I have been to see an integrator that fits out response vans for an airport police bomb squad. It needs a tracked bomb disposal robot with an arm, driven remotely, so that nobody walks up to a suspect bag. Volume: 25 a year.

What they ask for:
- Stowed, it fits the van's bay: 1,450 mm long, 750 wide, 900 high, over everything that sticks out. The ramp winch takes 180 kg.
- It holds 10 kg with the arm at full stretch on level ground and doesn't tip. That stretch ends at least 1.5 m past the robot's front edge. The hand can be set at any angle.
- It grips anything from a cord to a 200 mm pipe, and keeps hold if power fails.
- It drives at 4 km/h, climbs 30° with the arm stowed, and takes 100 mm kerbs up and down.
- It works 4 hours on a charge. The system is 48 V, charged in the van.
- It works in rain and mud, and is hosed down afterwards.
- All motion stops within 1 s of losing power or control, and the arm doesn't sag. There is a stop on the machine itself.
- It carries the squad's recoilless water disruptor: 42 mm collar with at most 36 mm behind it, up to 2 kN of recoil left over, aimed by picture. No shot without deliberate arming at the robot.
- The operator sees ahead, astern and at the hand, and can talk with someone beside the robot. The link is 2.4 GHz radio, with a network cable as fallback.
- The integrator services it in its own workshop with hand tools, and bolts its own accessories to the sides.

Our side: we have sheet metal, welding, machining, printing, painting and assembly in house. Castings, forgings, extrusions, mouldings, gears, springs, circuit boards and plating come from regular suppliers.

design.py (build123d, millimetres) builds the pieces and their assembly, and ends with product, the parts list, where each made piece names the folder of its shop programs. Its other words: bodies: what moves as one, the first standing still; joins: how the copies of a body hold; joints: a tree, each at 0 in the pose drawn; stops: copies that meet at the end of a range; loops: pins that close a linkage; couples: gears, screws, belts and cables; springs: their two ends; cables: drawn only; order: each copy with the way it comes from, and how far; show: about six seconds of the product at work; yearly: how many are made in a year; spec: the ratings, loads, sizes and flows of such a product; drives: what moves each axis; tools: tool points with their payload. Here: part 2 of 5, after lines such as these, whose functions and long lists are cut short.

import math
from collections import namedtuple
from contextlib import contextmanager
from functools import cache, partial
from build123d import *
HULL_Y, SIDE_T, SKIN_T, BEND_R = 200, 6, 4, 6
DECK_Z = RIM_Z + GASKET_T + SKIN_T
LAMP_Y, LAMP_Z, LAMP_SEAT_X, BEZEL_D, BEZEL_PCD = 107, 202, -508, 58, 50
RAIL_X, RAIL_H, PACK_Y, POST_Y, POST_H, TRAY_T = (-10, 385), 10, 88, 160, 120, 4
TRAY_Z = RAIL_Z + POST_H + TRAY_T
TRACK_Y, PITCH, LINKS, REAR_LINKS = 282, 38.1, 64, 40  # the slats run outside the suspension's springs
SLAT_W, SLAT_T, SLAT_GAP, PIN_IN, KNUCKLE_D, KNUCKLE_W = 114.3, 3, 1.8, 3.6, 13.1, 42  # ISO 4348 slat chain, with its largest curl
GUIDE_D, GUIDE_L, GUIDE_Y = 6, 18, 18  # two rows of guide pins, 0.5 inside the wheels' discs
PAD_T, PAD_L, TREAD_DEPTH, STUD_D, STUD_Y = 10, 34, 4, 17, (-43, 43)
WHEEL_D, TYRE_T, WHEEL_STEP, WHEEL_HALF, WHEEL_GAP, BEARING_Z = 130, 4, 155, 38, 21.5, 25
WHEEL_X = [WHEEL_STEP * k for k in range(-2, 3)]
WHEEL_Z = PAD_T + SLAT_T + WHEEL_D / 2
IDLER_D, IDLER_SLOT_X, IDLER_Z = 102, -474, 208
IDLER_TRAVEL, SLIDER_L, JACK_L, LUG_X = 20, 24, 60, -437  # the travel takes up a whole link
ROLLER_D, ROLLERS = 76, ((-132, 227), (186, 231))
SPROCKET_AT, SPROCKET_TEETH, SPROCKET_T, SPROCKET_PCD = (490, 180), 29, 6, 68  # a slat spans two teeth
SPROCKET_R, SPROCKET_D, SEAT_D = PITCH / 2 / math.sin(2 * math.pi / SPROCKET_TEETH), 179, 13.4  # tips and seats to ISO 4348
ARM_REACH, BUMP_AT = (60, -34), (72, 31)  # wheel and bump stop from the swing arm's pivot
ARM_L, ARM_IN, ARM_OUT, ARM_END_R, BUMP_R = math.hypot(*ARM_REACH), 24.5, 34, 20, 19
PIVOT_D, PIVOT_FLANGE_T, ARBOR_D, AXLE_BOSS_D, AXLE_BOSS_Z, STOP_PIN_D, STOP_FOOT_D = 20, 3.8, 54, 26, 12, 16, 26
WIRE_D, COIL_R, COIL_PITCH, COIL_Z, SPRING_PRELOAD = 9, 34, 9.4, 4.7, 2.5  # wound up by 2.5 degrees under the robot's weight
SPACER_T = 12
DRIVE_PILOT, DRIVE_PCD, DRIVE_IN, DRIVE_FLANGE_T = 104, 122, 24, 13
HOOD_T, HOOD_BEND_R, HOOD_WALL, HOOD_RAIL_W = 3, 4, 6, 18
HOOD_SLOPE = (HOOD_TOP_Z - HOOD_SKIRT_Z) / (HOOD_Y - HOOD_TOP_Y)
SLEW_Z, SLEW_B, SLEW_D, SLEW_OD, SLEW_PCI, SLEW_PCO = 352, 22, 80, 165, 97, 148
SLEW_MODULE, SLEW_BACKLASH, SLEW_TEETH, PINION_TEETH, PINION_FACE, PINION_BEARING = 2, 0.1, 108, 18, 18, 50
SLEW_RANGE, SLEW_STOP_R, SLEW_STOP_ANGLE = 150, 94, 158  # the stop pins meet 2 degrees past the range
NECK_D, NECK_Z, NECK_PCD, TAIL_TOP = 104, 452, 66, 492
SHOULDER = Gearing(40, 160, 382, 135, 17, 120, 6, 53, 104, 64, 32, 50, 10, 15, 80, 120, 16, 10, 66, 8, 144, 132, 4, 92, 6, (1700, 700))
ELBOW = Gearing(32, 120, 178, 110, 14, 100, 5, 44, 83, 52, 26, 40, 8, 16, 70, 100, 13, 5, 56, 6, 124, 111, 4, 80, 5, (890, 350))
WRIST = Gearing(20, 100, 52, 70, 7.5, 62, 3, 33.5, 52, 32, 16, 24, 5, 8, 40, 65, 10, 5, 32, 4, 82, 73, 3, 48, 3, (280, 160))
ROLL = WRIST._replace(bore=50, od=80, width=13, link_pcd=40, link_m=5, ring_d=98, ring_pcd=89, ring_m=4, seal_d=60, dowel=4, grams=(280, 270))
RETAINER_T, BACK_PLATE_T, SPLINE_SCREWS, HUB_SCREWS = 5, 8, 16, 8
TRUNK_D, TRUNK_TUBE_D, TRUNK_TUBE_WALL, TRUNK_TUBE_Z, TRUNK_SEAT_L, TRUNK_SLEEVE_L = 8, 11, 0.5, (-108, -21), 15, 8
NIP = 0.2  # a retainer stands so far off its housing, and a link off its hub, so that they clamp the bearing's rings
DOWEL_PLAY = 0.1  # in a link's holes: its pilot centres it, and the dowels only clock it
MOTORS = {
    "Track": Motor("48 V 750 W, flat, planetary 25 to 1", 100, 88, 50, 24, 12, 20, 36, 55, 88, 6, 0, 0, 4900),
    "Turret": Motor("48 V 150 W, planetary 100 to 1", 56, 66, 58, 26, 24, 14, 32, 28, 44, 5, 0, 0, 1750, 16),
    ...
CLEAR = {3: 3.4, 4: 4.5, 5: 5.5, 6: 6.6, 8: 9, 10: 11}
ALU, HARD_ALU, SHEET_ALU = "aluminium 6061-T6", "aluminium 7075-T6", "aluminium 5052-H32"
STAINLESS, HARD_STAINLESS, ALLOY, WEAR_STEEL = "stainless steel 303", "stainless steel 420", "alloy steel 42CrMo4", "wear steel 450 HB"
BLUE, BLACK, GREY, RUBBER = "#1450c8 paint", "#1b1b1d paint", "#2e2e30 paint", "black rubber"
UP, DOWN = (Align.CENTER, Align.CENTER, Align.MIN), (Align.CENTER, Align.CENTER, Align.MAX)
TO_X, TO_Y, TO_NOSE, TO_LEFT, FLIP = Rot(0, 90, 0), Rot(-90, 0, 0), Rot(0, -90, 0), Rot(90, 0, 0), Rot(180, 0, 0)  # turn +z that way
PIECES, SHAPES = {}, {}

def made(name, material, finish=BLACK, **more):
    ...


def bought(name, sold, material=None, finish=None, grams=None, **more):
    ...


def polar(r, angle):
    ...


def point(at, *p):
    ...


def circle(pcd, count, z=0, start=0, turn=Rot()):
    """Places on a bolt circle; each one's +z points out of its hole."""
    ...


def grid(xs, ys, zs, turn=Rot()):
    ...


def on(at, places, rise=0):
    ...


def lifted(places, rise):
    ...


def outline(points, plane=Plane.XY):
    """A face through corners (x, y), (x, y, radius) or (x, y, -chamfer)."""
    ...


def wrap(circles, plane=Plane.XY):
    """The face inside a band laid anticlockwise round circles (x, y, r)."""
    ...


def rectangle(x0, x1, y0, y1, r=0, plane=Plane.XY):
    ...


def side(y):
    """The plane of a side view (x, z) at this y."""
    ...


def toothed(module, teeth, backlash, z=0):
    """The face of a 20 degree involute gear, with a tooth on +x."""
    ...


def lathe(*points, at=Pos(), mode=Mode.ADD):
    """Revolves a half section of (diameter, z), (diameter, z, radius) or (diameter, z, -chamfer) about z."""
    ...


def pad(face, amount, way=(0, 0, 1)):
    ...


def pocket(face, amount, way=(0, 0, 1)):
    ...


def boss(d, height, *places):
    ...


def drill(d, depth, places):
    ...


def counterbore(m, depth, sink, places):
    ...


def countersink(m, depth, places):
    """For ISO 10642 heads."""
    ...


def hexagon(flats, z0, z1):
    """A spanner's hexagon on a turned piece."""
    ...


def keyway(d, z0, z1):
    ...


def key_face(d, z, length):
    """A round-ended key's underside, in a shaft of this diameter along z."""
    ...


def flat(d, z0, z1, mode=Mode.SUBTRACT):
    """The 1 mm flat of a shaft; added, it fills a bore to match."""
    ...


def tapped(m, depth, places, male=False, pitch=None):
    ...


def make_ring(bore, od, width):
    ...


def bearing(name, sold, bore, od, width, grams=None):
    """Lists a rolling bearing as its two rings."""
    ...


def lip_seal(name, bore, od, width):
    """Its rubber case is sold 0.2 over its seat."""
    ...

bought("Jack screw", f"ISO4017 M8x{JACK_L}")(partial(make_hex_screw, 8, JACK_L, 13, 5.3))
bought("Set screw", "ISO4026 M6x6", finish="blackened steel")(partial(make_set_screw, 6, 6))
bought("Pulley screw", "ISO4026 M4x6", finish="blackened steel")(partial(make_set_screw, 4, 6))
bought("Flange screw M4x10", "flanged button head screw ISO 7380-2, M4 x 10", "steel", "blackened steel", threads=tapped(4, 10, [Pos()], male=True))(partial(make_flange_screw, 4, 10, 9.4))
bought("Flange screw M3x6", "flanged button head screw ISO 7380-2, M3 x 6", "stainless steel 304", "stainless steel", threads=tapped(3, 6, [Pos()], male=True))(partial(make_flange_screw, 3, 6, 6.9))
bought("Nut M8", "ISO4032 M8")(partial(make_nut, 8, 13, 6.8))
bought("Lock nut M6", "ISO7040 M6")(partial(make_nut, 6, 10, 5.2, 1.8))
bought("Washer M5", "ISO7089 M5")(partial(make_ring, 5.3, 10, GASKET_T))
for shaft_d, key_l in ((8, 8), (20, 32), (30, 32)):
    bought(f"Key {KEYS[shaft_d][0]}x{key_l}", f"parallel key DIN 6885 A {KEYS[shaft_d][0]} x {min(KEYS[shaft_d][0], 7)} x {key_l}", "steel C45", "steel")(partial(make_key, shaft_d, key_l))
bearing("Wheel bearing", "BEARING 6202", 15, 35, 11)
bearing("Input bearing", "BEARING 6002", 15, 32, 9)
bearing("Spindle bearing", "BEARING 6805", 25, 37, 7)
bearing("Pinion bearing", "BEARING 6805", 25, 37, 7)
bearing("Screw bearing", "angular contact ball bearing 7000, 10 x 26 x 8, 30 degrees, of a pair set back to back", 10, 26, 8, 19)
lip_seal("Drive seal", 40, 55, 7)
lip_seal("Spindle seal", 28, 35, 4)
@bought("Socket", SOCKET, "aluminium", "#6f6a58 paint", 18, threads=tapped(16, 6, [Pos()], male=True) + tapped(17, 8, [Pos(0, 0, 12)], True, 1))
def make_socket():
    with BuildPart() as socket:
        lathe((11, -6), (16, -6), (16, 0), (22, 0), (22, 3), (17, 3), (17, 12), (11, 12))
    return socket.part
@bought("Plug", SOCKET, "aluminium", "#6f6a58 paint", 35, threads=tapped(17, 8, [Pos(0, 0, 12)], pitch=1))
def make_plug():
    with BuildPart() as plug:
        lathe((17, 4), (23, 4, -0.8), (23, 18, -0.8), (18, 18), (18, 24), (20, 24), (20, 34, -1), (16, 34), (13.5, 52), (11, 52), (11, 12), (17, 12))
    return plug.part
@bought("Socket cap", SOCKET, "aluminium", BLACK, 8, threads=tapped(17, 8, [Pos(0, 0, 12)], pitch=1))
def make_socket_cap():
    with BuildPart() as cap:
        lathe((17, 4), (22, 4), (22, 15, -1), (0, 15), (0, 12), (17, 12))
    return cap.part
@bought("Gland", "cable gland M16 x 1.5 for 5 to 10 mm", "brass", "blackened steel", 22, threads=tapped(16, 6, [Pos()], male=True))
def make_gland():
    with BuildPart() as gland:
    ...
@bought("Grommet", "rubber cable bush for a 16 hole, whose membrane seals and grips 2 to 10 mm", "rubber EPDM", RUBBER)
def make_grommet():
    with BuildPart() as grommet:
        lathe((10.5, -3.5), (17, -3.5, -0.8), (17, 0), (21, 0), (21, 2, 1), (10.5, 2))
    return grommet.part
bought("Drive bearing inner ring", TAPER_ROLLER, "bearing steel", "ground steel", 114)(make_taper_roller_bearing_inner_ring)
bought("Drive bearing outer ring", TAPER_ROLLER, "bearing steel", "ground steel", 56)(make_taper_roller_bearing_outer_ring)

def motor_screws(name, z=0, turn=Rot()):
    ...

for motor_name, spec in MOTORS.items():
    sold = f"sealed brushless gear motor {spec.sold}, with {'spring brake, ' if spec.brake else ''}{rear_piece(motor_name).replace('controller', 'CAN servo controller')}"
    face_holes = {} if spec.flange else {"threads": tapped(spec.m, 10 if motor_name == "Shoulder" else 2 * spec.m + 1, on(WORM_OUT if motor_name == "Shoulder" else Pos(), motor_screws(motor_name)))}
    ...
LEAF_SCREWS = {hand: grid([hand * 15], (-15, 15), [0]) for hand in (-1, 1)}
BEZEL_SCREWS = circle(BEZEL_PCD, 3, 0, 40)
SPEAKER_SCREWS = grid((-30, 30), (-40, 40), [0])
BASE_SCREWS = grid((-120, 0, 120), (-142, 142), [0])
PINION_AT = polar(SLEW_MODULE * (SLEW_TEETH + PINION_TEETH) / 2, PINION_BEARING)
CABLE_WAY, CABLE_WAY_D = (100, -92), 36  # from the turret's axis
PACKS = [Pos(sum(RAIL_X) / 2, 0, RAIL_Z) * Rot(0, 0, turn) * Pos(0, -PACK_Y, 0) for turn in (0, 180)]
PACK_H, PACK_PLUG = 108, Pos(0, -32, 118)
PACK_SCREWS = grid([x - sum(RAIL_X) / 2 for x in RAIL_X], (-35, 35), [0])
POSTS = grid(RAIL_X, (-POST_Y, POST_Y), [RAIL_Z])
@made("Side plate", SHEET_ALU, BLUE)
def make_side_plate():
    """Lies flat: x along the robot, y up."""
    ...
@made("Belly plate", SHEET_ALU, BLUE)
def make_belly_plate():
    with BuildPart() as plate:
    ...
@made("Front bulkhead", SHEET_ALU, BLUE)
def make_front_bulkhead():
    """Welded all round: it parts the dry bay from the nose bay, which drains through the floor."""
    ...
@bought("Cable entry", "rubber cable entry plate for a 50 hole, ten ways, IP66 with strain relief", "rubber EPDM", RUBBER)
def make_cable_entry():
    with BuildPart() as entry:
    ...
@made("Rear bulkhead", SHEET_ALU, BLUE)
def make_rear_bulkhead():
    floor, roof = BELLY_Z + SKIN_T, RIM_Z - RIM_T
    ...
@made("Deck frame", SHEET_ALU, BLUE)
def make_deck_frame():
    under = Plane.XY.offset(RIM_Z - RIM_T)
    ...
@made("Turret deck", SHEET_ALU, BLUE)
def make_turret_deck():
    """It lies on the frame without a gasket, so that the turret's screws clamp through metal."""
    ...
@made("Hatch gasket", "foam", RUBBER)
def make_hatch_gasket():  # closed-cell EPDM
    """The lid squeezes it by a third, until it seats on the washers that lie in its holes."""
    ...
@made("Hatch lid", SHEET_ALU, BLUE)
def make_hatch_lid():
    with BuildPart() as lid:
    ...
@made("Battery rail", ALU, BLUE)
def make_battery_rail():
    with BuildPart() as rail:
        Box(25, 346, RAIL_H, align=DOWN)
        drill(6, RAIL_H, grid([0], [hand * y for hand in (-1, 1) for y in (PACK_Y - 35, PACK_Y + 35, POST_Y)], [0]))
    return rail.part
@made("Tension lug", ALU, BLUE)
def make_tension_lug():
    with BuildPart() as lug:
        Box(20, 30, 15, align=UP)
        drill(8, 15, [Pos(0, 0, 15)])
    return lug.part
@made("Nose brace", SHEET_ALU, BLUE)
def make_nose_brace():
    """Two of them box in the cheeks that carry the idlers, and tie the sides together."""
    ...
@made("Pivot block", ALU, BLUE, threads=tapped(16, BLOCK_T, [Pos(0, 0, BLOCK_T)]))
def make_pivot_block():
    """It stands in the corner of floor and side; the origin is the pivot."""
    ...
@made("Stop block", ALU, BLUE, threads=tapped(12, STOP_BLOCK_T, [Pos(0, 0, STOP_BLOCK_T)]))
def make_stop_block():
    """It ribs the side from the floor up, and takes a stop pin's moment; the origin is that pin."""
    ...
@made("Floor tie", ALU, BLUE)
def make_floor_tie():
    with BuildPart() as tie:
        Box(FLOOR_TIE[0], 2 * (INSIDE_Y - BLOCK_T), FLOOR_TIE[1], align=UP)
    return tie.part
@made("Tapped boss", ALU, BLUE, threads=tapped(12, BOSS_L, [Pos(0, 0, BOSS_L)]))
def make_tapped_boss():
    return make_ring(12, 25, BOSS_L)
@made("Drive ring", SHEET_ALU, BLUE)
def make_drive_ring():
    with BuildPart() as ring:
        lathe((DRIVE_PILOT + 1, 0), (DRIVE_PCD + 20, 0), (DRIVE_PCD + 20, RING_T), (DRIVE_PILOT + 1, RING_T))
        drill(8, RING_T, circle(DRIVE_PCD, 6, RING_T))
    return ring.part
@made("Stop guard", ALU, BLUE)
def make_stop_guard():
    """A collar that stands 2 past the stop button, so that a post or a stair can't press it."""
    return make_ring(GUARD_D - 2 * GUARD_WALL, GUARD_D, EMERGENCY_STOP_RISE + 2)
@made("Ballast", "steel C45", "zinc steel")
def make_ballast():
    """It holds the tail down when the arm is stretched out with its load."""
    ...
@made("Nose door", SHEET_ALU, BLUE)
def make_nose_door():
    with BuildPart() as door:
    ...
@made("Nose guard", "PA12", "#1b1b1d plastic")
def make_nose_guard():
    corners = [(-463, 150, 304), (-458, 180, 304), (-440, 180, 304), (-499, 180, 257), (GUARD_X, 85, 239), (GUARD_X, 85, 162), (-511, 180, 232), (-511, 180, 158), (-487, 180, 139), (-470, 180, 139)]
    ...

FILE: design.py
@made("Lamp bezel", ALU, "bright aluminium")
def make_lamp_bezel():
    with BuildPart() as bezel:
        lathe((42.2, 0), (BEZEL_D, 0), (BEZEL_D, 7, -0.8), (38, 7, -1.5), (38, 2), (42.2, 2))
        drill(CLEAR[3], 7, lifted(BEZEL_SCREWS, 7))
        for at in BEZEL_SCREWS:  # notches for the heads
            pocket(wrap([(at.position.X * reach, at.position.Y * reach, 3.2) for reach in (1, 1.2)], Plane.XY.offset(3.5)), 3.5)
    return bezel.part


@bought("Headlight", "LED ring lamp with driving camera, 24 V 8 W, 38 mm", "aluminium", "#4a78d0 paint", 110)
def make_headlight():
    with BuildPart() as lamp:
        lathe((0, -42), (38, -42, -1), (38, 0), (42, 0), (42, 2), (37.6, 2), (37.6, 5), (27, 5), (25, 3), (17, 3), (16, 5.5), (11, 5.5), (10, 4), (0, 4.5))
    return lamp.part


HINGE, HINGE_PIN_Z = "torque hinge 50 x 50, 1.5 N m, black", 4.5  # three hold the door's 3 N m wherever it is left


def hinge_leaf(hand, *knuckles):
    """Each knuckle runs from y to y."""
    pad(rectangle(*sorted((hand * 4.3, hand * 25)), -25, 25, 1), 4)
    for y0, y1 in knuckles:
        pad(rectangle(*sorted((0, hand * 6)), y0, y1), 4)
        boss(8, y1 - y0, Pos(0, y0, HINGE_PIN_Z) * TO_Y)
    countersink(4, 4, lifted(LEAF_SCREWS[hand], 4))


@bought("Hull leaf", HINGE, "zinc", BLACK, 31)
def make_hull_leaf():
    with BuildPart() as leaf:
        hinge_leaf(-1, (-25, -12.6), (12.6, 25))
        boss(4, 50, Pos(0, -25, HINGE_PIN_Z) * TO_Y)
    return leaf.part


@bought("Door leaf", HINGE, "zinc", BLACK, 24)
def make_door_leaf():
    with BuildPart() as leaf:
        hinge_leaf(1, (-12.4, 12.4))
        drill(4.1, 50, [Pos(0, 25, HINGE_PIN_Z) * TO_Y])
    return leaf.part


@made("Latch plate", SHEET_ALU)
def make_latch_plate():
    with BuildPart() as plate:
        pad(rectangle(-12, 12, -32, 32, 5), SKIN_T)
        drill(CLEAR[6], SKIN_T, [Pos(0, 0, SKIN_T)])
    return plate.part


@bought("Latch screw", "low wing screw M6 x 16, black", "steel", "blackened steel", 16, threads=tapped(6, 16, [Pos()], male=True))
def make_latch_screw():
    with BuildPart() as latch:
        lathe((0, -16), (6, -16, -0.6), (6, 0), (22, 0), (22, 3, -1), (0, 3))
        pad(rectangle(-16, 16, -5, 5, 4, Plane.XY.offset(2)), 5)
    return latch.part


@bought("Speaker", "waterproof speaker 66 mm, 8 ohm 10 W", "ABS", "black plastic", 140)
def make_speaker():
    with BuildPart() as speaker:
        pad(rectangle(-35, 35, -45, 45, 5), 3)
        lathe((0, 3), (66, 3), (40, 16), (40, 28), (0, 28))
        lathe((0, 0), (60, 0), (20, 10), (0, 8), mode=Mode.SUBTRACT)
        drill(CLEAR[3], 3, lifted(SPEAKER_SCREWS, 3))
    return speaker.part


bought("Microphone", "sealed electret microphone 6 mm", "aluminium", BLACK, 1)(partial(make_ring, 1, 5.95, 5))


@bought("Antenna", "rod antenna 2.4 GHz, glass fibre, with type N spring base", "glass fibre", BLACK, 130, threads=tapped(8, 14, [Pos(0, 0, 72) * FLIP]))
def make_antenna():
    with BuildPart() as rod:
        lathe((0, 86), (8, 86), (8, 72), (15, 72), (15, 444), (18, 444), (18, 455, -1), (0, 455))
    return rod.part


@bought("Antenna base", PIECES["Antenna"]["bought"], "brass", "chrome", 150, threads=tapped(16, 10, [Pos()], male=True) + tapped(8, 12, [Pos(0, 0, 84)], male=True))
def make_antenna_base():
    with BuildPart() as base:
        lathe((0, -10), (16, -10), (16, 0), (36, 0), (36, 9, 3), (24, 14), (16, 20), (16, 72), (8, 72), (8, 84), (0, 84))
    return base.part


@bought("Main switch", "sealed rotary main switch 60 V 10 A, M16", "PA6", "#3a3a3c plastic", 60, threads=tapped(16, 8, [Pos()], male=True))
def make_main_switch():
    with BuildPart() as switch:
        lathe((0, -34), (13, -34), (13, -8), (16, -8), (16, 0), (30, 0), (30, 4), (20, 4), (20, 20, -1), (0, 20))
    return switch.part


@bought("Arming switch", "sealed key switch 30 V 4 A with red ring lamp, M16, key free only when off", "brass", "chrome", 55, threads=tapped(16, 8, [Pos()], male=True))
def make_arming_switch():
    with BuildPart() as switch:
        lathe((0, -30), (13, -30), (13, -8), (16, -8), (16, 0), (22, 0), (22, 5, -1.5), (0, 5))
        pocket(rectangle(-4, 4, -1, 1), 5)
    return switch.part


# The stop button, from its data sheet
EMERGENCY_STOP_D = 22  # threaded body in the hole
EMERGENCY_STOP_COLLAR = 29.5  # collar diameter
EMERGENCY_STOP_COLLAR_H = 11  # collar height
EMERGENCY_STOP_HEAD = 40  # mushroom head diameter
EMERGENCY_STOP_HEAD_H = 19  # head height
EMERGENCY_STOP_RISE = 39  # head's top above the panel, without a key
EMERGENCY_STOP_TRAVEL = 5  # travel to the latch
EMERGENCY_STOP_KEY_D = 0  # lock barrel in the head, 0 for twist release
EMERGENCY_STOP_PANEL = 2  # panel thickness that it is drawn for
EMERGENCY_STOP_MAX_PANEL = 5  # thickest panel
EMERGENCY_STOP_NUT = 29  # fixing ring diameter
EMERGENCY_STOP_NUT_H = 6  # fixing ring height
EMERGENCY_STOP_DEEP = 47  # depth behind the panel's front, without solder tabs
EMERGENCY_STOP_BLOCK_W = 10  # width of one contact block
EMERGENCY_STOP_BLOCK_L = 38  # length of the contact blocks
EMERGENCY_STOP_BLOCKS = 2  # contact blocks side by side
EMERGENCY_STOP_SCREW = 5.5  # head of a terminal screw, turned from behind (0: solder tabs)
EMERGENCY_STOP_TERM_W = 0  # solder tab's width (0: screw terminals)
EMERGENCY_STOP_TERM_T = 0  # solder tab's thickness
EMERGENCY_STOP_TERM_L = 0  # solder tab's length


def make_emergency_stop_body():
    with BuildPart() as body:
        Cylinder(EMERGENCY_STOP_COLLAR / 2, EMERGENCY_STOP_COLLAR_H, align=(Align.CENTER, Align.CENTER, Align.MIN))
        fillet(body.edges().group_by(Axis.Z)[-1], 1.2)
        Cylinder(EMERGENCY_STOP_D / 2, EMERGENCY_STOP_MAX_PANEL + EMERGENCY_STOP_NUT_H + 2, rotation=(180, 0, 0), align=(Align.CENTER, Align.CENTER, Align.MIN))
        with Locations((0, 0, EMERGENCY_STOP_COLLAR_H)):
            Cylinder(0.41 * EMERGENCY_STOP_D + 0.15, 2 * EMERGENCY_STOP_TRAVEL + 2, mode=Mode.SUBTRACT)  # the head's stem slides here
    return body.part


def make_emergency_stop_head():
    with BuildPart() as head:
        with Locations((0, 0, EMERGENCY_STOP_RISE - EMERGENCY_STOP_HEAD_H / 2)):
            Cylinder(EMERGENCY_STOP_HEAD / 2, EMERGENCY_STOP_HEAD_H)
        fillet(head.edges().group_by(Axis.Z)[-1], 0.5 * EMERGENCY_STOP_HEAD_H)
        fillet(head.edges().group_by(Axis.Z)[0], 1.5)
        with Locations((0, 0, EMERGENCY_STOP_COLLAR_H - 0.8)):
            Cylinder(0.41 * EMERGENCY_STOP_D, EMERGENCY_STOP_RISE - EMERGENCY_STOP_COLLAR_H - 2, align=(Align.CENTER, Align.CENTER, Align.MIN))
        if EMERGENCY_STOP_KEY_D:
            with Locations((0, 0, EMERGENCY_STOP_RISE - 1)):
                Cylinder(EMERGENCY_STOP_KEY_D / 2, 5, align=(Align.CENTER, Align.CENTER, Align.MIN))
            with Locations((0, 0, EMERGENCY_STOP_RISE + 4)):
                Box(2, 0.55 * EMERGENCY_STOP_KEY_D, 6, mode=Mode.SUBTRACT)  # keyway
        else:
            with BuildSketch(Plane.XY.offset(EMERGENCY_STOP_RISE)):  # arrows that show the way to turn
                for a in (0, 120, 240):
                    SlotArc(CenterArc((0, 0), 0.19 * EMERGENCY_STOP_HEAD, a, 60), 0.035 * EMERGENCY_STOP_HEAD)
                    with Locations(Location((0.19 * EMERGENCY_STOP_HEAD * math.cos(math.radians(a)), 0.19 * EMERGENCY_STOP_HEAD * math.sin(math.radians(a)), 0), (0, 0, a + 30))):
                        RegularPolygon(0.07 * EMERGENCY_STOP_HEAD, 3)
            extrude(amount=-0.7, mode=Mode.SUBTRACT)
    return head.part


def make_emergency_stop_nut():
    with BuildPart() as nut:
        with Locations((0, 0, -EMERGENCY_STOP_PANEL - EMERGENCY_STOP_NUT_H / 2)):
            Cylinder(EMERGENCY_STOP_NUT / 2, EMERGENCY_STOP_NUT_H)
            with PolarLocations(EMERGENCY_STOP_NUT / 2, 12):
                Cylinder(0.05 * EMERGENCY_STOP_NUT, EMERGENCY_STOP_NUT_H, mode=Mode.SUBTRACT)
            Cylinder(EMERGENCY_STOP_D / 2, EMERGENCY_STOP_NUT_H, mode=Mode.SUBTRACT)
    return nut.part


def make_emergency_stop_contacts():
    top = -EMERGENCY_STOP_MAX_PANEL - EMERGENCY_STOP_NUT_H - 2
    with BuildPart() as contacts:
        with Locations((0, 0, top - 3)):
            Box(EMERGENCY_STOP_COLLAR, EMERGENCY_STOP_COLLAR, 6)  # coupling on the body's end
        fillet(contacts.edges().filter_by(Axis.Z), 2)
        with Locations((0, 0, (top - 6 - EMERGENCY_STOP_DEEP) / 2)):
            with GridLocations(EMERGENCY_STOP_BLOCK_W, 0, EMERGENCY_STOP_BLOCKS, 1):
                Box(EMERGENCY_STOP_BLOCK_W - 0.3, EMERGENCY_STOP_BLOCK_L, EMERGENCY_STOP_DEEP + top - 6)
        if EMERGENCY_STOP_SCREW:
            with GridLocations(EMERGENCY_STOP_BLOCK_W, EMERGENCY_STOP_BLOCK_L, EMERGENCY_STOP_BLOCKS, 2):
                with Locations((0, 0, 8 - EMERGENCY_STOP_DEEP)):
                    Box(4.5, 12, 4.5, mode=Mode.SUBTRACT)  # the wire goes in at the block's end
            with GridLocations(EMERGENCY_STOP_BLOCK_W, EMERGENCY_STOP_BLOCK_L - 10, EMERGENCY_STOP_BLOCKS, 2):
                with Locations((0, 0, -EMERGENCY_STOP_DEEP)):
                    Cylinder(EMERGENCY_STOP_SCREW / 2 + 0.5, 6, mode=Mode.SUBTRACT)
                with Locations((0, 0, 2.2 - EMERGENCY_STOP_DEEP)):
                    Cylinder(EMERGENCY_STOP_SCREW / 2, 2.4)  # terminal screw, sunk
                with Locations((0, 0, 1 - EMERGENCY_STOP_DEEP)):
                    Box(EMERGENCY_STOP_SCREW, 1, 1.6, mode=Mode.SUBTRACT)
        else:
            with Locations((0, 0, -EMERGENCY_STOP_DEEP - EMERGENCY_STOP_TERM_L / 2)):
                with GridLocations(EMERGENCY_STOP_BLOCK_W, EMERGENCY_STOP_BLOCK_L - 1.6 * EMERGENCY_STOP_TERM_W, EMERGENCY_STOP_BLOCKS, 2):
                    Box(EMERGENCY_STOP_TERM_W, EMERGENCY_STOP_TERM_T, EMERGENCY_STOP_TERM_L)
    return contacts.part


STOP_BUTTON = "emergency stop button 22 mm, 40 mm head, twist release, 2 NC"
bought("Stop button body", STOP_BUTTON, "pa6", "black plastic", 14, threads=tapped(22, 12.5, [Pos(0, 0, -0.5)], True, 1.5))(make_emergency_stop_body)
bought("Stop button head", STOP_BUTTON, "pa6", "red plastic", 14)(make_emergency_stop_head)
bought("Stop button nut", STOP_BUTTON, "pa6", "grey plastic", 4, threads=tapped(22, EMERGENCY_STOP_NUT_H, [Pos(0, 0, -EMERGENCY_STOP_PANEL)], pitch=1.5))(make_emergency_stop_nut)
bought("Stop button contacts", STOP_BUTTON, "pa6", "grey plastic", 28)(make_emergency_stop_contacts)


@bought("Vent", "membrane vent M16 x 1.5", "PA6", "black plastic", 6, threads=tapped(16, 6, [Pos()], male=True))
def make_vent():
    with BuildPart() as vent:
        lathe((8, -6), (16, -6), (16, 0), (22, 0), (22, 7, 2), (0, 7), (0, 4), (8, 4))
    return vent.part


# ---- Supply and electronics


@bought("Battery pack", "lithium-ion battery 48 V 21 Ah in a metal case, with protection, thermistor, 80 A fuse, keyed 120 A plug and two folding handles", "aluminium", "#30343a paint", 9800)
def make_battery_pack():
    with BuildPart() as pack:
        half = (RAIL_X[1] - RAIL_X[0]) / 2
        top = Plane.XY.offset(PACK_H)
        pad(rectangle(15 - half, half - 15, -80, 80, 8), PACK_H)
        for hand in (-1, 1):  # the handles, folded down
            pad(rectangle(*sorted((hand * 95, hand * 150)), -58, 58, 14, top), 8)
            pocket(rectangle(*sorted((hand * 103, hand * 142)), -50, 50, 6, top), 8)
        pad(rectangle(-18, 18, PACK_PLUG.position.Y - 24, PACK_PLUG.position.Y + 24, 3, top), PACK_PLUG.position.Z - PACK_H)
        pad(rectangle(-half - 12, half + 12, -48, 48, 5), 4)
        drill(CLEAR[6], 4, lifted(PACK_SCREWS, 4))
    return pack.part


def make_standoff(m, flats, length):
    with BuildPart() as post:
        with BuildSketch():
            RegularPolygon(flats / 2, 6, major_radius=False)
        extrude(amount=length)
        boss(m, 1.5 * m, (0, 0, -1.5 * m))
        drill(m, min(2.2 * m, length - 2), [Pos(0, 0, length)])
    return post.part


BOARD_T, BOARD_HOLE_D, BOARD_POST_H = 1.6, 3.2, 10
for post_name, post_m, post_flats, post_l in (("Tray post", 6, 13, POST_H), ("Board post", 3, 5.5, BOARD_POST_H)):
    post_threads = tapped(post_m, 1.5 * post_m, [Pos()], male=True) + tapped(post_m, min(2.2 * post_m, post_l - 2), [Pos(0, 0, post_l)])
    bought(post_name, f"hexagon standoff M{post_m} x {post_l}, male and female", "aluminium", "aluminium", threads=post_threads)(partial(make_standoff, post_m, post_flats, post_l))

# As sold, length, width, height, grams, and place on the tray
Module = namedtuple("Module", "sold length width height grams x y")
MODULES = {
    "Computer": Module("fanless computer with video encoder, tilt sensor and two CAN ports, 12 V 25 W", 140, 110, 50, 950, 82, 105),
    "Radio": Module("IP radio 2.4 GHz 1 W, 12 V", 110, 80, 30, 320, 305, -120),
    "Network switch": Module("Ethernet switch, 8 ports, 12 V 4 W", 100, 70, 28, 230, 315, 125),
    "Converter 24 V": Module("DC converter 48 V to 24 V 8 A", 110, 60, 32, 340, 67, -130),
    "Converter 12 V": Module("DC converter 48 V to 12 V 8 A", 110, 60, 32, 340, 67, -55),
    "Safety relay": Module("safety relay 24 V, two channels, force-guided contacts 6 A, monitored reset and feedback loop", 96, 45, 40, 220, 67, 12),
    "Contactor": Module("DC contactor 200 A with precharge, mirror contact and a 30 A fuse on its live stud, coil 24 V", 60, 56, 58, 480, 335, -45),
    "Fuse block": Module("fused distribution block 58 V 200 A with return bar and CAN hub: 2 x 40, 25, 20 and 10 A switched, 20 and 2 x 5 A always live", 100, 64, 34, 300, 320, 40),
}
TRACK_CONTROLLER = Module("servo controller for a brushless motor, 48 V, 20 A and 60 A peak, with CAN and brake output", 110, 60, 24, 300, 0, 0)
BOARD_TOP = BOARD_POST_H + BOARD_T
BOARD_SIZE, BOARD_AT = (116, 126), Pos(196, -15, TRAY_Z)
BOARD_HOLES = grid((-53, 53), (-58, 58), [0])
BOARD_PLUGS = {"supply": (-40, -57), "relay": (10, -56), "contactor": (30, -58), "brakes": (52, -37), "lamp 1": (-51, -46), "lamp 2": (-51, -37), "lamp 3": (-51, -28), "computer": (-38, -8), "key": (52, 15), "firing": (-39, 57)}


def module_screws(module):
    return [Pos(hand * (module.length / 2 + 6), hand * (module.width / 2 - 10), 0) for hand in (-1, 1)]


def make_module(module):
    with BuildPart() as case:
        Box(module.length + 24, module.width, 2, align=UP)
        pad(rectangle(-module.length / 2, module.length / 2, -module.width / 2, module.width / 2, 3), module.height)
        if module.length >= 110:  # cooling fins
            with Locations((0, 0, module.height)), GridLocations(1, 10, 1, module.width // 10 - 1):
                Box(module.length, 5, 6, align=DOWN, mode=Mode.SUBTRACT)
        drill(CLEAR[4], 2, lifted(module_screws(module), 2))
    return case.part


for module_name, spec in {**MODULES, "Track controller": TRACK_CONTROLLER}.items():
    bought(module_name, spec.sold, "aluminium", "#50555c paint", spec.grams)(partial(make_module, spec))


@made("Electronics tray", SHEET_ALU, "aluminium")
def make_electronics_tray():
    under = Plane.XY.offset(TRAY_Z - TRAY_T)
    with BuildPart() as tray:
        pad(rectangle(RAIL_X[0] - 12, RAIL_X[1] + 12, -171, 171, 8, under), TRAY_T)
        drill(CLEAR[6], TRAY_T, lifted(POSTS, POST_H + TRAY_T))
        for module in MODULES.values():
            drill(4, TRAY_T, on(Pos(module.x, module.y, TRAY_Z), module_screws(module)))
        drill(3, TRAY_T, on(BOARD_AT, BOARD_HOLES))
        for x, y, _ in (point(at * PACK_PLUG) for at in PACKS):  # the packs' plugs are reached through these
            pocket(rectangle(x - 21, x + 45, y - 32, y + 32, 12, under), TRAY_T)
    return tray.part


@made("Safety board", "FR4", "green plastic")
def make_safety_board():
    with BuildPart() as board:
        Box(*BOARD_SIZE, BOARD_T, align=UP)
        drill(BOARD_HOLE_D, BOARD_T, lifted(BOARD_HOLES, BOARD_T))
    return board.part


# ======== Running gear: z points away from the hull


def pull(start, rounds, hand, links):
    """The hinge pins of a chain pulled taut round wheels (x, z, r); hand is 1 anticlockwise, -1 clockwise."""
    pins, k = [start], 0

    def tangent(n):
        dx, dz = rounds[n][0] - pins[-1][0], rounds[n][1] - pins[-1][1]
        return math.atan2(dz, dx) - hand * math.asin(min(1, (rounds[n][2] - PIN_IN) / math.hypot(dx, dz)))

    for _ in range(links):
        if k + 1 < len(rounds) and hand * math.sin(tangent(k + 1) - tangent(k)) < 0 and math.dist(pins[-1], rounds[k][:2]) < rounds[k][2] + PITCH:
            k += 1
        pins.append((pins[-1][0] + PITCH * math.cos(tangent(k)), pins[-1][1] + PITCH * math.sin(tangent(k))))
    return pins


def chain_halves(start_x, idler_x):
    """From a pin on the floor: rearward round the sprocket and over the rollers, and forward round the idler."""
    start, idler = (start_x, PAD_T + SLAT_T + PIN_IN), (idler_x, IDLER_Z, IDLER_D / 2)
    sprocket = (*SPROCKET_AT, SPROCKET_R * math.cos(2 * math.pi / SPROCKET_TEETH) + PIN_IN)
    rollers = [(*at, ROLLER_D / 2) for at in ROLLERS]
    rear = pull(start, [(WHEEL_X[-1], WHEEL_Z, WHEEL_D / 2), sprocket, *rollers[::-1], idler], 1, REAR_LINKS)
    return rear, pull(start, [(WHEEL_X[0], WHEEL_Z, WHEEL_D / 2), idler, rollers[0]], -1, LINKS - REAR_LINKS - 1)


def closed_chain():
    """The idler's place and all pins, with the pins seated in the sprocket and the last link closed."""
    rearmost = lambda start_x: max(chain_halves(start_x, IDLER_SLOT_X)[0])
    start_x = min((PITCH * k / 800 for k in range(800)), key=lambda x: abs(math.dist(rearmost(x), SPROCKET_AT) - SPROCKET_R))
    slack, tight = IDLER_SLOT_X + 15, IDLER_SLOT_X - 15
    for _ in range(30):
        middle = (slack + tight) / 2
        rear, front = chain_halves(start_x, middle)
        slack, tight = (middle, tight) if math.dist(rear[-1], front[-1]) < PITCH else (slack, middle)
    return middle, rear + front[::-1]


IDLER_X, CHAIN_PINS = closed_chain()
SPROCKET_ANGLE = math.degrees(math.atan2(max(CHAIN_PINS)[1] - SPROCKET_AT[1], max(CHAIN_PINS)[0] - SPROCKET_AT[0]))
SLATS = [Plane(((a[0] + b[0]) / 2, 0, (a[1] + b[1]) / 2), (b[0] - a[0], 0, b[1] - a[1]), (b[1] - a[1], 0, a[0] - b[0])).location * Pos(0, 0, PIN_IN) for a, b in zip(CHAIN_PINS, CHAIN_PINS[1:])]


@bought("Track chain", f"slat-top chain ISO 4348, pitch 38.1, 114.3 wide, punched for pads, with two rows of guide pins, endless, {LINKS} links", "stainless steel 430", "stainless steel", 6850)
def make_track_chain():
    with BuildPart() as chain:
        with Locations(*SLATS):
            Box(PITCH - SLAT_GAP, SLAT_W, SLAT_T, align=UP)
        drill(STUD_D, SLAT_T, [slat * Pos(0, y, SLAT_T) for slat in SLATS for y in STUD_Y])
        boss(KNUCKLE_D, KNUCKLE_W, *[Pos(x, -KNUCKLE_W / 2, z) * TO_Y for x, z in CHAIN_PINS[:-1]])
        pins = [slat * Pos(0, y, 0) for slat in SLATS for y in (-GUIDE_Y, GUIDE_Y)]
        boss(GUIDE_D, GUIDE_L - 5, *lifted(pins, 6 - GUIDE_L))
        with Locations(*lifted(pins, -GUIDE_L)):
            Cone(1, GUIDE_D / 2, 6, align=UP)
    return chain.part


@made("Track pad", "rubber NR", RUBBER)
def make_track_pad():
    """Its two studs pass through the slat, and take the pull off the bond."""
    with BuildPart() as tread:
        pad(outline([(-PAD_L / 2, 0), (PAD_L / 2, 0), (PAD_L / 2 - 2.5, PAD_T, 1), (2.5 - PAD_L / 2, PAD_T, 1)], side(-SLAT_W / 2)), SLAT_W, (0, 1, 0))
        boss(STUD_D, SLAT_T, *[(0, y, -SLAT_T) for y in STUD_Y])
        floor = Plane.XY.offset(PAD_T - TREAD_DEPTH)
        for y, lean in ((20, 8), (42, 5), (-20, -8), (-42, -5)):  # chevron grooves
            pocket(outline([(-20, y - lean - 1.5), (20, y + lean - 1.5), (20, y + lean + 1.5), (-20, y - lean + 1.5)], floor), TREAD_DEPTH)
        pocket(rectangle(-20, -10, -8, 8, 1, floor), TREAD_DEPTH)
    return tread.part


def wheel_half(face):
    """The section of a twin wheel with a press seat for a 6202 bearing in each disc, from the outer half of its outside."""
    half = [(28, BEARING_Z), (face[0][0], BEARING_Z), *face]
    return half + [(p[0], -p[1], *p[2:]) for p in half[::-1]]


@made("Road wheel", ALU, GREY)
def make_road_wheel():
    rim = WHEEL_D - 2 * TYRE_T
    with BuildPart() as wheel:
        lathe(*wheel_half([(34.98, WHEEL_HALF, -0.5), (44, WHEEL_HALF), (rim, 36), (rim, WHEEL_GAP), (42, WHEEL_GAP)]))
        lathe((46, -WHEEL_HALF), (rim - 8, -WHEEL_HALF), (rim - 8, -WHEEL_GAP - 4), (46, -WHEEL_GAP - 4), mode=Mode.SUBTRACT)  # dished toward the hull
    return wheel.part


@made("Tyre", "rubber NR", "#38383a rubber")
def make_tyre():
    with BuildPart() as tyre:
        lathe((WHEEL_D - 2 * TYRE_T, -6), (WHEEL_D, -6, 2), (WHEEL_D, 6, 2), (WHEEL_D - 2 * TYRE_T, 6))
    return tyre.part


ROLLER_SCREWS = circle(41, 3, WHEEL_HALF - 2)  # their heads keep the outer bearing in


def guide_wheel(d, screws=()):
    with BuildPart() as wheel:
        lathe(*wheel_half([(34.92, WHEEL_HALF - 2, -0.5), (d - 26, WHEEL_HALF - 2), (d - 22, WHEEL_HALF), (d, WHEEL_HALF, 2), (d, WHEEL_GAP), (38, WHEEL_GAP)]))
        if screws:
            drill(3, 9, screws)
    return wheel.part


@made("Idler", "acetal (POM)", "#2e2e30 plastic")
def make_idler():
    return guide_wheel(IDLER_D)


@made("Return roller", "acetal (POM)", "#2e2e30 plastic")
def make_return_roller():
    return guide_wheel(ROLLER_D, ROLLER_SCREWS)


@made("Hub cap", ALU)
def make_hub_cap():
    with BuildPart() as cap:
        lathe((6.6, 0), (20, 0), (20, 0.6), (33, 0.6), (33, 2.6), (20, 2.6), (20, 9, -1), (11, 9), (11, 3), (6.6, 3))
    return cap.part


TRACK_OUT = TRACK_Y - HULL_Y
JOURNAL = (TRACK_OUT - BEARING_Z - 11, TRACK_OUT + BEARING_Z + 11)
AXLE_END = [(20, JOURNAL[0]), (14.99, JOURNAL[0]), (14.99, JOURNAL[1] - 0.5, -0.6), (6, JOURNAL[1] - 0.5), (6, JOURNAL[1] - 18), (0, JOURNAL[1] - 18)]  # short, so that the hub cap clamps the bearings


@made("Wheel spacer", ALU, "aluminium")
def make_wheel_spacer():
    return make_ring(15.2, 20, 2 * BEARING_Z)


@made("Wheel axle", ALLOY, "zinc steel", threads=tapped(16, ARM_OUT - AXLE_BOSS_Z - 3.4, [Pos(0, 0, ARM_OUT - 2.4)], male=True))
def make_wheel_axle():
    """It is screwed into the swing arm until its hexagon flange bears."""
    with BuildPart() as axle:
        lathe((0, AXLE_BOSS_Z + 1), (16, AXLE_BOSS_Z + 1, -1), (16, ARM_OUT), (20, ARM_OUT), *AXLE_END)
        hexagon(27, ARM_OUT, ARM_OUT + 4.5)
    return axle.part


@made("Stub axle", ALLOY, "zinc steel", threads=tapped(12, 18, [Pos(0, 0, -5)], male=True))
def make_stub_axle():
    with BuildPart() as axle:
        lathe((0, -23), (12, -23, -1), (12, SPACER_T), (20, SPACER_T), *AXLE_END)
        hexagon(27, SPACER_T, 2 * SPACER_T)
    return axle.part


@made("Idler plate", SHEET_ALU, BLUE)
def make_idler_plate():
    return make_ring(12.2, 98, SPACER_T)


@made("Roller base", SHEET_ALU)
def make_roller_base():
    return make_ring(12.2, 56, SPACER_T)

@made("Idler slider", "steel C45", "zinc steel", threads=tapped(12, 15, [Pos(0, 0, 15)]))
def make_idler_slider():
    with BuildPart() as slider:
        Box(SLIDER_L, 25, 15, align=UP)
        drill(12, 15, [Pos(0, 0, 15)])
    return slider.part


@made("Swing arm", HARD_ALU, threads=tapped(16, ARM_OUT - 3 - AXLE_BOSS_Z, [Pos(ARM_L, 0, ARM_OUT - 3)]))
def make_swing_arm():
    """Its long boss is the spring's arbor, its short one takes the spring's leg."""
    with BuildPart() as arm:
        pad(wrap([(0, 0, ARBOR_D / 2), (ARM_L, 0, ARM_END_R)], Plane.XY.offset(ARM_IN)), ARM_OUT - ARM_IN)
        boss(ARBOR_D, ARM_IN - ARM_OUT + 30, (0, 0, ARM_OUT - 30))
        boss(AXLE_BOSS_D, ARM_IN - AXLE_BOSS_Z, (ARM_L, 0, AXLE_BOSS_Z))
        lathe((PIVOT_D + 11, 0), (ARBOR_D - 6, 0), (ARBOR_D - 6, ARM_IN), (PIVOT_D + 11, ARM_IN), mode=Mode.SUBTRACT)
        drill(PIVOT_D + 3, ARM_OUT, [Pos(0, 0, ARM_OUT)])
        drill(16, ARM_OUT, [Pos(ARM_L, 0, ARM_OUT)])
        drill(16.1, 3, [Pos(ARM_L, 0, ARM_OUT)])
    return arm.part


bought("Pivot bush", "wrapped PTFE bush 20 x 23 x 30", "bronze", "bronze", 23)(partial(make_ring, PIVOT_D, PIVOT_D + 3.04, 30))
bought("Bump sleeve", f"polyurethane buffer sleeve {STOP_PIN_D} x {2 * BUMP_R} x {ARM_OUT - ARM_IN:g}, 90 Shore A", "TPU", RUBBER, 11)(partial(make_ring, STOP_PIN_D, 2 * BUMP_R, ARM_OUT - ARM_IN))
PIVOT_END, CAP_T = ARM_OUT + 0.2, 3.5


@made("Pivot pin", ALLOY, "zinc steel", threads=tapped(16, 22, [Pos(0, 0, -5)], male=True))
def make_pivot_pin():
    """It is screwed into the hull from outside, until its hexagon flange bears on the side."""
    with BuildPart() as pin:
        lathe((0, -27), (16, -27, -1), (16, 0), (PIVOT_D - 0.05, 0), (PIVOT_D - 0.05, PIVOT_END, -0.5), (5, PIVOT_END), (5, PIVOT_END - 14), (0, PIVOT_END - 14))
        hexagon(32, 0, PIVOT_FLANGE_T)
    return pin.part


@made("End cap", STAINLESS, "stainless steel")
def make_end_cap():
    with BuildPart() as cap:
        boss(30, CAP_T, (0, 0, 0))
        countersink(5, CAP_T, [Pos(0, 0, CAP_T)])
    return cap.part


@made("Stop pin", ALLOY, "zinc steel", threads=tapped(12, 18, [Pos(0, 0, -5)], male=True))
def make_stop_pin():
    """Its foot takes the spring's leg. A drop of 100 mm puts up to 6 kN on its buffer, and 285 MPa into its neck."""
    with BuildPart() as pin:
        lathe((0, -23), (12, -23, -1), (12, 0), (STOP_FOOT_D, 0), (STOP_FOOT_D, 10, -0.5), (STOP_PIN_D, 10, 3), (STOP_PIN_D, ARM_OUT), (0, ARM_OUT))
        hexagon(13, ARM_OUT, ARM_OUT + 4.5)
    return pin.part


# The spring's fixed leg lies under the stop pin, its moving leg on the swing arm's short boss.
LEG_L = (68, 55)
LEG_ANGLES = [math.degrees(math.atan2(y, x) + hand * math.asin((COIL_R + (d + WIRE_D) / 2) / math.hypot(x, y))) for (x, y), d, hand in ((BUMP_AT, STOP_FOOT_D, -1), (ARM_REACH, AXLE_BOSS_D, 1))]
COIL_ANGLE = 540 + LEG_ANGLES[1] - LEG_ANGLES[0]


def spring_path(hand):
    """Tip, coil start, coil end and tip of the spring; hand is 1 on the robot's left, -1 on its right."""
    rise = COIL_PITCH * COIL_ANGLE / 360
    start, end = Vector(*polar(COIL_R, hand * (LEG_ANGLES[0] + 90)), COIL_Z), Vector(*polar(COIL_R, hand * (LEG_ANGLES[1] - 90)), COIL_Z + rise)
    return start + Vector(*polar(LEG_L[0], hand * LEG_ANGLES[0])), start, end, end + Vector(*polar(LEG_L[1], hand * LEG_ANGLES[1]))


def torsion_spring(hand):
    first, start, end, last = spring_path(hand)
    coil = [Vector(*polar(COIL_R, hand * (LEG_ANGLES[0] + 90 + COIL_ANGLE * k / 160)), start.Z + (end.Z - start.Z) * k / 160) for k in range(161)]
    turns = Edge.make_spline(coil, [(start - first).normalized(), (last - end).normalized()], scale=False)
    path = Wire([Edge.make_line(first, start), *(turns.trim(k / 32, (k + 1) / 32) for k in range(32)), Edge.make_line(end, last)])
    with BuildPart() as spring:
        with BuildSketch(Plane(first, z_dir=start - first)):
            Circle(WIRE_D / 2)
        sweep(path=path)
    return spring.part


@made("Left spring", "spring steel", "blackened steel")
def make_left_spring():
    return torsion_spring(1)


@made("Right spring", "spring steel", "blackened steel")
def make_right_spring():
    return torsion_spring(-1)


@made("Drive housing", ALU)
def make_drive_housing():
    with BuildPart() as housing:
        lathe((55, -DRIVE_IN, -0.5), (DRIVE_PILOT, -DRIVE_IN, -1), (DRIVE_PILOT, 0), (150, 0), (150, 46, -1.5), (72, 46), (72, 55, -1), (54.98, 55, -0.5), (54.98, 31), (48, 31), (48, 4), (55, 4))
        lathe((72, DRIVE_FLANGE_T), (140, DRIVE_FLANGE_T), (140, 46), (72, 46), mode=Mode.SUBTRACT)
        drill(CLEAR[8], DRIVE_FLANGE_T, circle(DRIVE_PCD, 6, DRIVE_FLANGE_T))
        drill(CLEAR[6], DRIVE_FLANGE_T + DRIVE_IN, motor_screws("Track", DRIVE_FLANGE_T))
    return housing.part


DRIVE_KEYS = ((20, -41, 32), (30, 76, 32))  # shaft diameter, middle, length
END_SCREWS = circle(16, 2, 0, 90)  # two, so that reversing can't undo them


@made("Drive shaft", ALLOY, "steel")
def make_drive_shaft():
    with BuildPart() as shaft:
        lathe((0, -59), (19.98, -59, -1), (19.98, -18), (38, -18), (38, -13), (30.03, -13), (30.03, 47), (29.98, 48), (29.98, 96.5, -1), (0, 96.5))
        drill(6, 16, lifted(END_SCREWS, 96.5))
        for d, z, length in DRIVE_KEYS:
            pocket(*key_face(d, z, length), (1, 0, 0))
    return shaft.part


@made("Drive spacer", ALLOY, "steel")
def make_drive_spacer():
    """Its length sets the play of the taper roller bearings; the end screws clamp through it."""
    return make_ring(30.2, 37, 27)


@made("Sprocket hub", HARD_ALU, "#2e2e30 anodised aluminium")
def make_sprocket_hub():
    inner, outer = TRACK_OUT - 8, TRACK_OUT + 8
    with BuildPart() as hub:
        lathe((30, 48, -0.5), (40, 48, -0.5), (40, inner - 8), (49.9, inner - 8, -0.5), (49.9, inner), (84, inner), (84, outer), (49.9, outer), (49.9, 97, -0.5), (30, 97, -0.5))
        drill(CLEAR[6], 16, circle(SPROCKET_PCD, 6, outer))
        keyway(30, 48, 97)
    return hub.part


@made("Sprocket", WEAR_STEEL, GREY)
def make_sprocket():
    with BuildPart() as sprocket:
        boss(SPROCKET_D, SPROCKET_T, (0, 0, 0))
        for at in circle(2 * SPROCKET_R, SPROCKET_TEETH):  # the gaps flare, to lead the curls in
            x, y, _ = at.position
            pocket(wrap([(x, y, SEAT_D / 2), (1.05 * x, 1.05 * y, SEAT_D / 2 + 1.2)]), SPROCKET_T)
        drill(50.1, SPROCKET_T, [Pos(0, 0, SPROCKET_T)])
        drill(CLEAR[6], SPROCKET_T, circle(SPROCKET_PCD, 6, SPROCKET_T))
        for k in range(6):  # windows between the spokes
            pocket(outline([(*polar(r, 60 * k + angle), 5) for r, angle in ((45, 10), (72, 6), (71, 30), (72, 54), (45, 50))]), SPROCKET_T)
    return sprocket.part


@made("Shaft washer", STAINLESS, "stainless steel")
def make_shaft_washer():
    with BuildPart() as washer:
        lathe((0, 0), (42, 0), (42, 5, -1), (0, 5))
        drill(CLEAR[6], 5, lifted(END_SCREWS, 5))
    return washer.part


# ======== Strain wave joints: z = 0 is the output bearing's outer face, the output looks up. All


def cup_z(g):
    return -g.width - g.flange


def spline_z(g):
    """The circular spline's face toward the motor."""
    return cup_z(g) - g.length


def spline_screws(g):
    return circle(g.spline_pcd, SPLINE_SCREWS, spline_z(g), 180 / SPLINE_SCREWS, FLIP)


def cup_screws(g):
    return circle(g.boss_pcd, HUB_SCREWS, cup_z(g) - 5, 180 / HUB_SCREWS, FLIP)


def link_screws(g, z=0):
    return circle(g.link_pcd, HUB_SCREWS, z)


def link_dowels(g, z=0):
    """Unevenly spaced, so that a link goes on in one way only, true to its encoder."""
    return [Pos(*polar((g.bore - g.dowel) / 2 - 1.5, angle), z) for angle in (22.5, 157.5)]


def ring_screws(g, z=RETAINER_T):
    return circle(g.ring_pcd, 8, z, 22.5)


def head_place(g):
    return Rot(0, 0, {SHOULDER: -45, ELBOW: 180}.get(g, 0)) * Pos(g.seal_d / 2 + 2.6, 0, -g.width - 4) * TO_X


def joint_seat(g, at, end, outside):
    """Cuts the bearing's and the gear's seats, down to z = end, with their tapped holes."""
    seat, room = spline_z(g) + g.spline_w, g.cup_d + 4
    lathe((0, 0), (g.od + 1, 0), (g.od, -0.5), (g.od, -g.width), (room, -g.width), (room, seat), (g.spline_d, seat), (g.spline_d, end + 0.5), (g.spline_d + 1, end), (0, end), at=at, mode=Mode.SUBTRACT)
    drill(g.ring_m, 3.5 * g.ring_m, on(at, ring_screws(g, 0)))
    drill(g.m, 3.2 * g.m, on(at, spline_screws(g), -g.spline_w))
    drill(5, outside, on(at, [head_place(g)], outside))


def link_boss(g, at, height):
    """The boss and pilot with which a link bears on the hub and the inner ring."""
    lathe((0, -3), (g.boss_bore - 6.04, -3), (g.boss_bore - 6.04, 0), (g.seal_d, 0), (g.seal_d, height), (0, height), at=at)
    drill(g.dowel + DOWEL_PLAY, 2 * g.dowel + 1, [spot * FLIP for spot in on(at, link_dowels(g))])


def output_hub(g, nose=()):
    """It ends short of the inner ring's face, so that the link's screws clamp that ring."""
    with BuildPart() as hub:
        low, bore = cup_z(g), g.boss_bore - 6
        lathe(*(nose or [(bore, low - 2)]), (g.boss_bore - 0.02, low - 2, -0.3), (g.boss_bore - 0.02, low), (g.seal_d, low, -0.3), (g.seal_d, -g.width), (g.bore + 0.01, -g.width), (g.bore + 0.01, -NIP, -0.5), (bore, -NIP, -0.4))
        drill(g.link_m, -low, link_screws(g))
        drill(g.dowel - 0.03, -low, link_dowels(g))
        drill(g.boss_m, -low, lifted(cup_screws(g), -5))
    return hub.part


def retainer(g):
    with BuildPart() as ring:
        lathe((g.seal_d + 8, 0), (g.od, 0), (g.od, NIP), (g.ring_d, NIP), (g.ring_d, RETAINER_T, -0.4), (g.seal_d + 8, RETAINER_T, -0.4))
        countersink(g.ring_m, RETAINER_T, ring_screws(g))
    return ring.part


def make_circular_spline(g):
    with BuildPart() as ring:
        low = spline_z(g)
        lathe((g.cup_d + 0.6, low), (g.spline_d, low, -0.4), (g.spline_d, low + g.spline_w, -0.4), (g.cup_d + 0.6, low + g.spline_w))
        drill(CLEAR[g.m], g.spline_w, spline_screws(g))
    return ring.part


def make_flexspline(g):
    with BuildPart() as cup:
        top, low = cup_z(g), spline_z(g)
        lathe((g.boss_bore, top), (g.boss_d, top), (g.boss_d, top - 2), (g.cup_d, top - 2), (g.cup_d, low), (g.cup_d - 2, low), (g.cup_d - 2, top - 3), (g.boss_d, top - 3), (g.boss_d, top - 5), (g.boss_bore, top - 5))
        drill(CLEAR[g.boss_m], 5, cup_screws(g))
    return cup.part


def make_wave_generator(g):
    with BuildPart() as wave:
        low, high = spline_z(g), spline_z(g) + g.spline_w
        lathe((g.shaft + 0.03, low), (g.cup_d - 2.6, low), (g.cup_d - 2.6, high), (g.shaft + 12, high), (g.shaft + 12, high + 4), (g.shaft + 0.03, high + 4))
        flat(g.shaft + 0.03, low, high + 4, Mode.ADD)
    return wave.part


for size_name, spec in (("Shoulder", SHOULDER), ("Elbow", ELBOW), ("Wrist", WRIST)):
    sold = f"strain wave reducer, high-torque cup set {spec.size}, {spec.ratio} to 1, {spec.torque} N m, with Oldham coupling in the wave generator"
    for part_name, maker, share in (("circular spline", make_circular_spline, 0.34), ("flexspline", make_flexspline, 0.18), ("wave generator", make_wave_generator, 0.48)):
        bought(f"{size_name} {part_name}", sold, "alloy steel", "bright steel", round(share * spec.grams[0]))(partial(maker, spec))
for size_name, spec in (("Shoulder", SHOULDER), ("Elbow", ELBOW), ("Roll", ROLL), ("Wrist", WRIST)):
    bearing(f"{size_name} bearing", f"crossed roller bearing {spec.bore} x {spec.od} x {spec.width}, split outer ring", spec.bore, spec.od, spec.width, spec.grams[1])
    lip_seal(f"{size_name} seal", spec.seal_d, spec.seal_d + 8, 4)
    bought(f"{size_name} encoder ring", f"magnet ring {spec.seal_d + 4} mm for an absolute encoder", "ferrite", "grey steel")(partial(make_ring, spec.seal_d + 0.04, spec.seal_d + 4, 4))
bought("Encoder head", "absolute magnetic encoder head 5 mm, 5 V, 17 bit", "stainless steel", "steel")(partial(make_ring, 1, 4.96, 12))


@made("Shoulder hub", HARD_ALU, "aluminium")
def make_shoulder_hub():
    return output_hub(SHOULDER)


@made("Elbow hub", HARD_ALU, "aluminium")
def make_elbow_hub():
    """Its nose holds the trunk's tube and sleeve."""
    seat, top, end = TRUNK_TUBE_D + 0.1, TRUNK_TUBE_Z[1] + TRUNK_SLEEVE_L, TRUNK_TUBE_Z[1] - TRUNK_SEAT_L
    return output_hub(ELBOW, [(ELBOW.boss_bore - 6, top), (seat, top, -0.5), (seat, end), (22, end, -0.5), (22, cup_z(ELBOW) - 2)])


@made("Trunk tube", "stainless steel 304", "stainless steel")
def make_trunk_tube():
    """It turns with the forearm, and keeps the trunk off the fast input shaft."""
    return make_ring(TRUNK_TUBE_D - 2 * TRUNK_TUBE_WALL, TRUNK_TUBE_D, TRUNK_TUBE_Z[1] - TRUNK_TUBE_Z[0])


bought("Trunk sleeve", f"rubber sleeve {TRUNK_D} x {TRUNK_TUBE_D} x {TRUNK_SLEEVE_L}", "rubber EPDM", RUBBER)(partial(make_ring, TRUNK_D, TRUNK_TUBE_D + 0.4, TRUNK_SLEEVE_L))


@made("Roll hub", HARD_ALU, "aluminium")
def make_roll_hub():
    return output_hub(ROLL)


@made("Wrist hub", HARD_ALU, "aluminium")
def make_wrist_hub():
    return output_hub(WRIST)


@made("Shoulder retainer", ALU)
def make_shoulder_retainer():
    return retainer(SHOULDER)


@made("Elbow retainer", ALU)
def make_elbow_retainer():
    return retainer(ELBOW)


@made("Wrist retainer", ALU)
def make_wrist_retainer():
    return retainer(WRIST)


# ======== Turret: x and y from its axis, z from the floor

BASE_TOP, SLEW_TOP = SLEW_Z - 2, SLEW_Z + SLEW_B
PINION = Pos(*PINION_AT, DECK_Z)
SLEW_INNER_SCREWS, SLEW_OUTER_SCREWS = circle(SLEW_PCI, 10, SLEW_Z, 0, FLIP), circle(SLEW_PCO, 10, SLEW_Z, 0, FLIP)
SLEW_HEAD = Pos(33, 0, DECK_Z)
SLEW_PIN, SLEW_STOPS = Pos(SLEW_STOP_R, 0, SLEW_Z + 6), [Pos(*polar(SLEW_STOP_R, hand * SLEW_STOP_ANGLE), BASE_TOP) for hand in (-1, 1)]
BRIDGE = Pos(*PINION_AT, BASE_TOP) * Rot(0, 0, PINION_BEARING)  # +x points away from the turret's axis
BRIDGE_LEGS, BRIDGE_UNDER, BRIDGE_H = [Pos(14, -31), Pos(37, 0), Pos(14, 31)], 26, 35
SLEWING = "slewing ring with crossed rollers, bore 80, outside 165, 22 high, static 50 kN"


@made("Turret plate", ALU)
def make_turret_plate():
    with BuildPart() as plate:
        pad(rectangle(-135, 135, -156, 156, 10, Plane.XY.offset(DECK_Z)), BASE_TOP - DECK_Z)
        boss(114, SLEW_Z - BASE_TOP, (0, 0, BASE_TOP))
        boss(SLEW_D - 0.03, 3, (0, 0, SLEW_Z))
        drill(44, 20, [Pos(0, 0, SLEW_Z + 3)])
        drill(CABLE_WAY_D, 20, [Pos(*CABLE_WAY, SLEW_Z)])
        drill(5, 20, lifted([SLEW_HEAD], 20))
        drill(CLEAR[8], 10, lifted(BASE_SCREWS, BASE_TOP))
        countersink(5, 12, lifted(SLEW_INNER_SCREWS, SLEW_Z - DECK_Z))
        drill(MOTORS["Turret"].pilot + 0.05, 10, lifted([PINION], 10))
        countersink(5, 10, on(PINION, motor_screws("Turret", BASE_TOP - DECK_Z)))
        drill(6, 10, on(BRIDGE, BRIDGE_LEGS))
        drill(9.97, 10, SLEW_STOPS)
    return plate.part


@bought("Slewing ring inner", SLEWING, "bearing steel", "ground steel", 1121, threads=tapped(5, SLEW_B, SLEW_INNER_SCREWS))
def make_slewing_ring_inner():
    with BuildPart() as ring:
        lathe((SLEW_D, SLEW_Z, -1), (123.5, SLEW_Z), (123.5, SLEW_TOP), (SLEW_D, SLEW_TOP, -1))
        drill(5, SLEW_B, SLEW_INNER_SCREWS)
    return ring.part


@bought("Slewing ring outer", SLEWING, "bearing steel", "ground steel", 1479)
def make_slewing_ring_outer():
    with BuildPart() as ring:
        lathe((124.5, SLEW_Z), (SLEW_OD, SLEW_Z, -1), (SLEW_OD, SLEW_TOP, -1), (124.5, SLEW_TOP))
        counterbore(5, SLEW_B, 5.4, SLEW_OUTER_SCREWS)
    return ring.part


@made("Turret gear", ALLOY, "steel")
def make_turret_gear():
    with BuildPart() as gear:
        pad(toothed(SLEW_MODULE, SLEW_TEETH, SLEW_BACKLASH, SLEW_Z + 6), 16)
        boss(176, 6, (0, 0, SLEW_TOP))
        lathe((0, SLEW_Z + 6), (SLEW_OD + 1, SLEW_Z + 6), (SLEW_OD + 0.04, SLEW_Z + 6.5), (SLEW_OD + 0.04, SLEW_TOP), (130, SLEW_TOP), (130, SLEW_TOP + 6), (0, SLEW_TOP + 6), mode=Mode.SUBTRACT)
        drill(CLEAR[5], 30, SLEW_OUTER_SCREWS)
        drill(9.97, 16, [SLEW_PIN * FLIP])
        drill(11, 16, circle(2 * SLEW_STOP_R, 24, SLEW_TOP)[1:])  # to lighten it
    return gear.part


@made("Turret pinion", ALLOY, "steel")
def make_turret_pinion():
    with BuildPart() as pinion:
        pad(toothed(SLEW_MODULE, PINION_TEETH, SLEW_BACKLASH, 15), PINION_FACE)
        lathe((0, 33), (28, 33), (28, 34), (24.99, 34), (24.99, 41, -0.5), (0, 41))
        drill(14.03, 26, [Pos(0, 0, 41)])
        keyway(14, 15, 41)
    return pinion.part


@made("Pinion bridge", ALU, "aluminium")
def make_pinion_bridge():
    """It holds a bearing over the pinion, which takes most of the tooth force off the gearhead; it is screwed tight where that bearing puts it."""
    with BuildPart() as bridge:
        pad(wrap([(0, 0, 23)] + [(*point(leg)[:2], 8) for leg in BRIDGE_LEGS], Plane.XY.offset(BRIDGE_UNDER)), BRIDGE_H - BRIDGE_UNDER)
        boss(15, BRIDGE_UNDER, *BRIDGE_LEGS)
        drill(36.98, 7, [Pos(0, 0, BRIDGE_UNDER) * FLIP])
        drill(33, BRIDGE_H, [Pos(0, 0, BRIDGE_H)])
        counterbore(6, BRIDGE_H, 7.5, lifted(BRIDGE_LEGS, BRIDGE_H))
    return bridge.part


@made("Turret neck", ALU)
def make_turret_neck():
    low = SLEW_TOP + 6
    with BuildPart() as neck:
        lathe((86, low - 3, -0.5), (129.95, low - 3, -0.5), (129.95, low), (SLEW_OD, low), (SLEW_OD, low + 10, -1), (NECK_D, low + 10, 3), (NECK_D, NECK_Z, -1), (47.95, NECK_Z), (47.95, NECK_Z + 3, -0.5), (36, NECK_Z + 3, -1), (36, NECK_Z - 16), (86, NECK_Z - 16))
        drill(5, 40, SLEW_OUTER_SCREWS)
        drill(8, 16, circle(NECK_PCD, 6, NECK_Z, 30))
    return neck.part


bought("Turret encoder ring", "magnet ring 86 mm for an absolute encoder", "ferrite", "grey steel")(partial(make_ring, 58, 85.96, 4))
bought("Turret encoder head", "absolute magnetic encoder head 5 mm, long, 5 V, 17 bit", "stainless steel", "steel")(partial(make_ring, 2.2, 4.96, 33))  # its lead runs up the sleeve to the element
bought("Turret seal", f"V-ring for a shaft of {NECK_D}, 5 high", "rubber NBR", RUBBER, 10)(partial(make_ring, 0.975 * NECK_D, NECK_D + 10, 5))  # stretched onto the neck
HOOD_DROP = HOOD_T * math.hypot(1, HOOD_SLOPE)
HOOD_PLUGS = [Pos(y, z, HOOD_WALL) for y, z in ((-72, 402), (-112, 378))]
PANEL_SCREWS = grid(range(-100, 101, 50), [354], [HOOD_WALL]) + [Pos(hand * y, z, HOOD_WALL) for y, z in ((136, 363), (108, 385), (45, 418)) for hand in (-1, 1)]
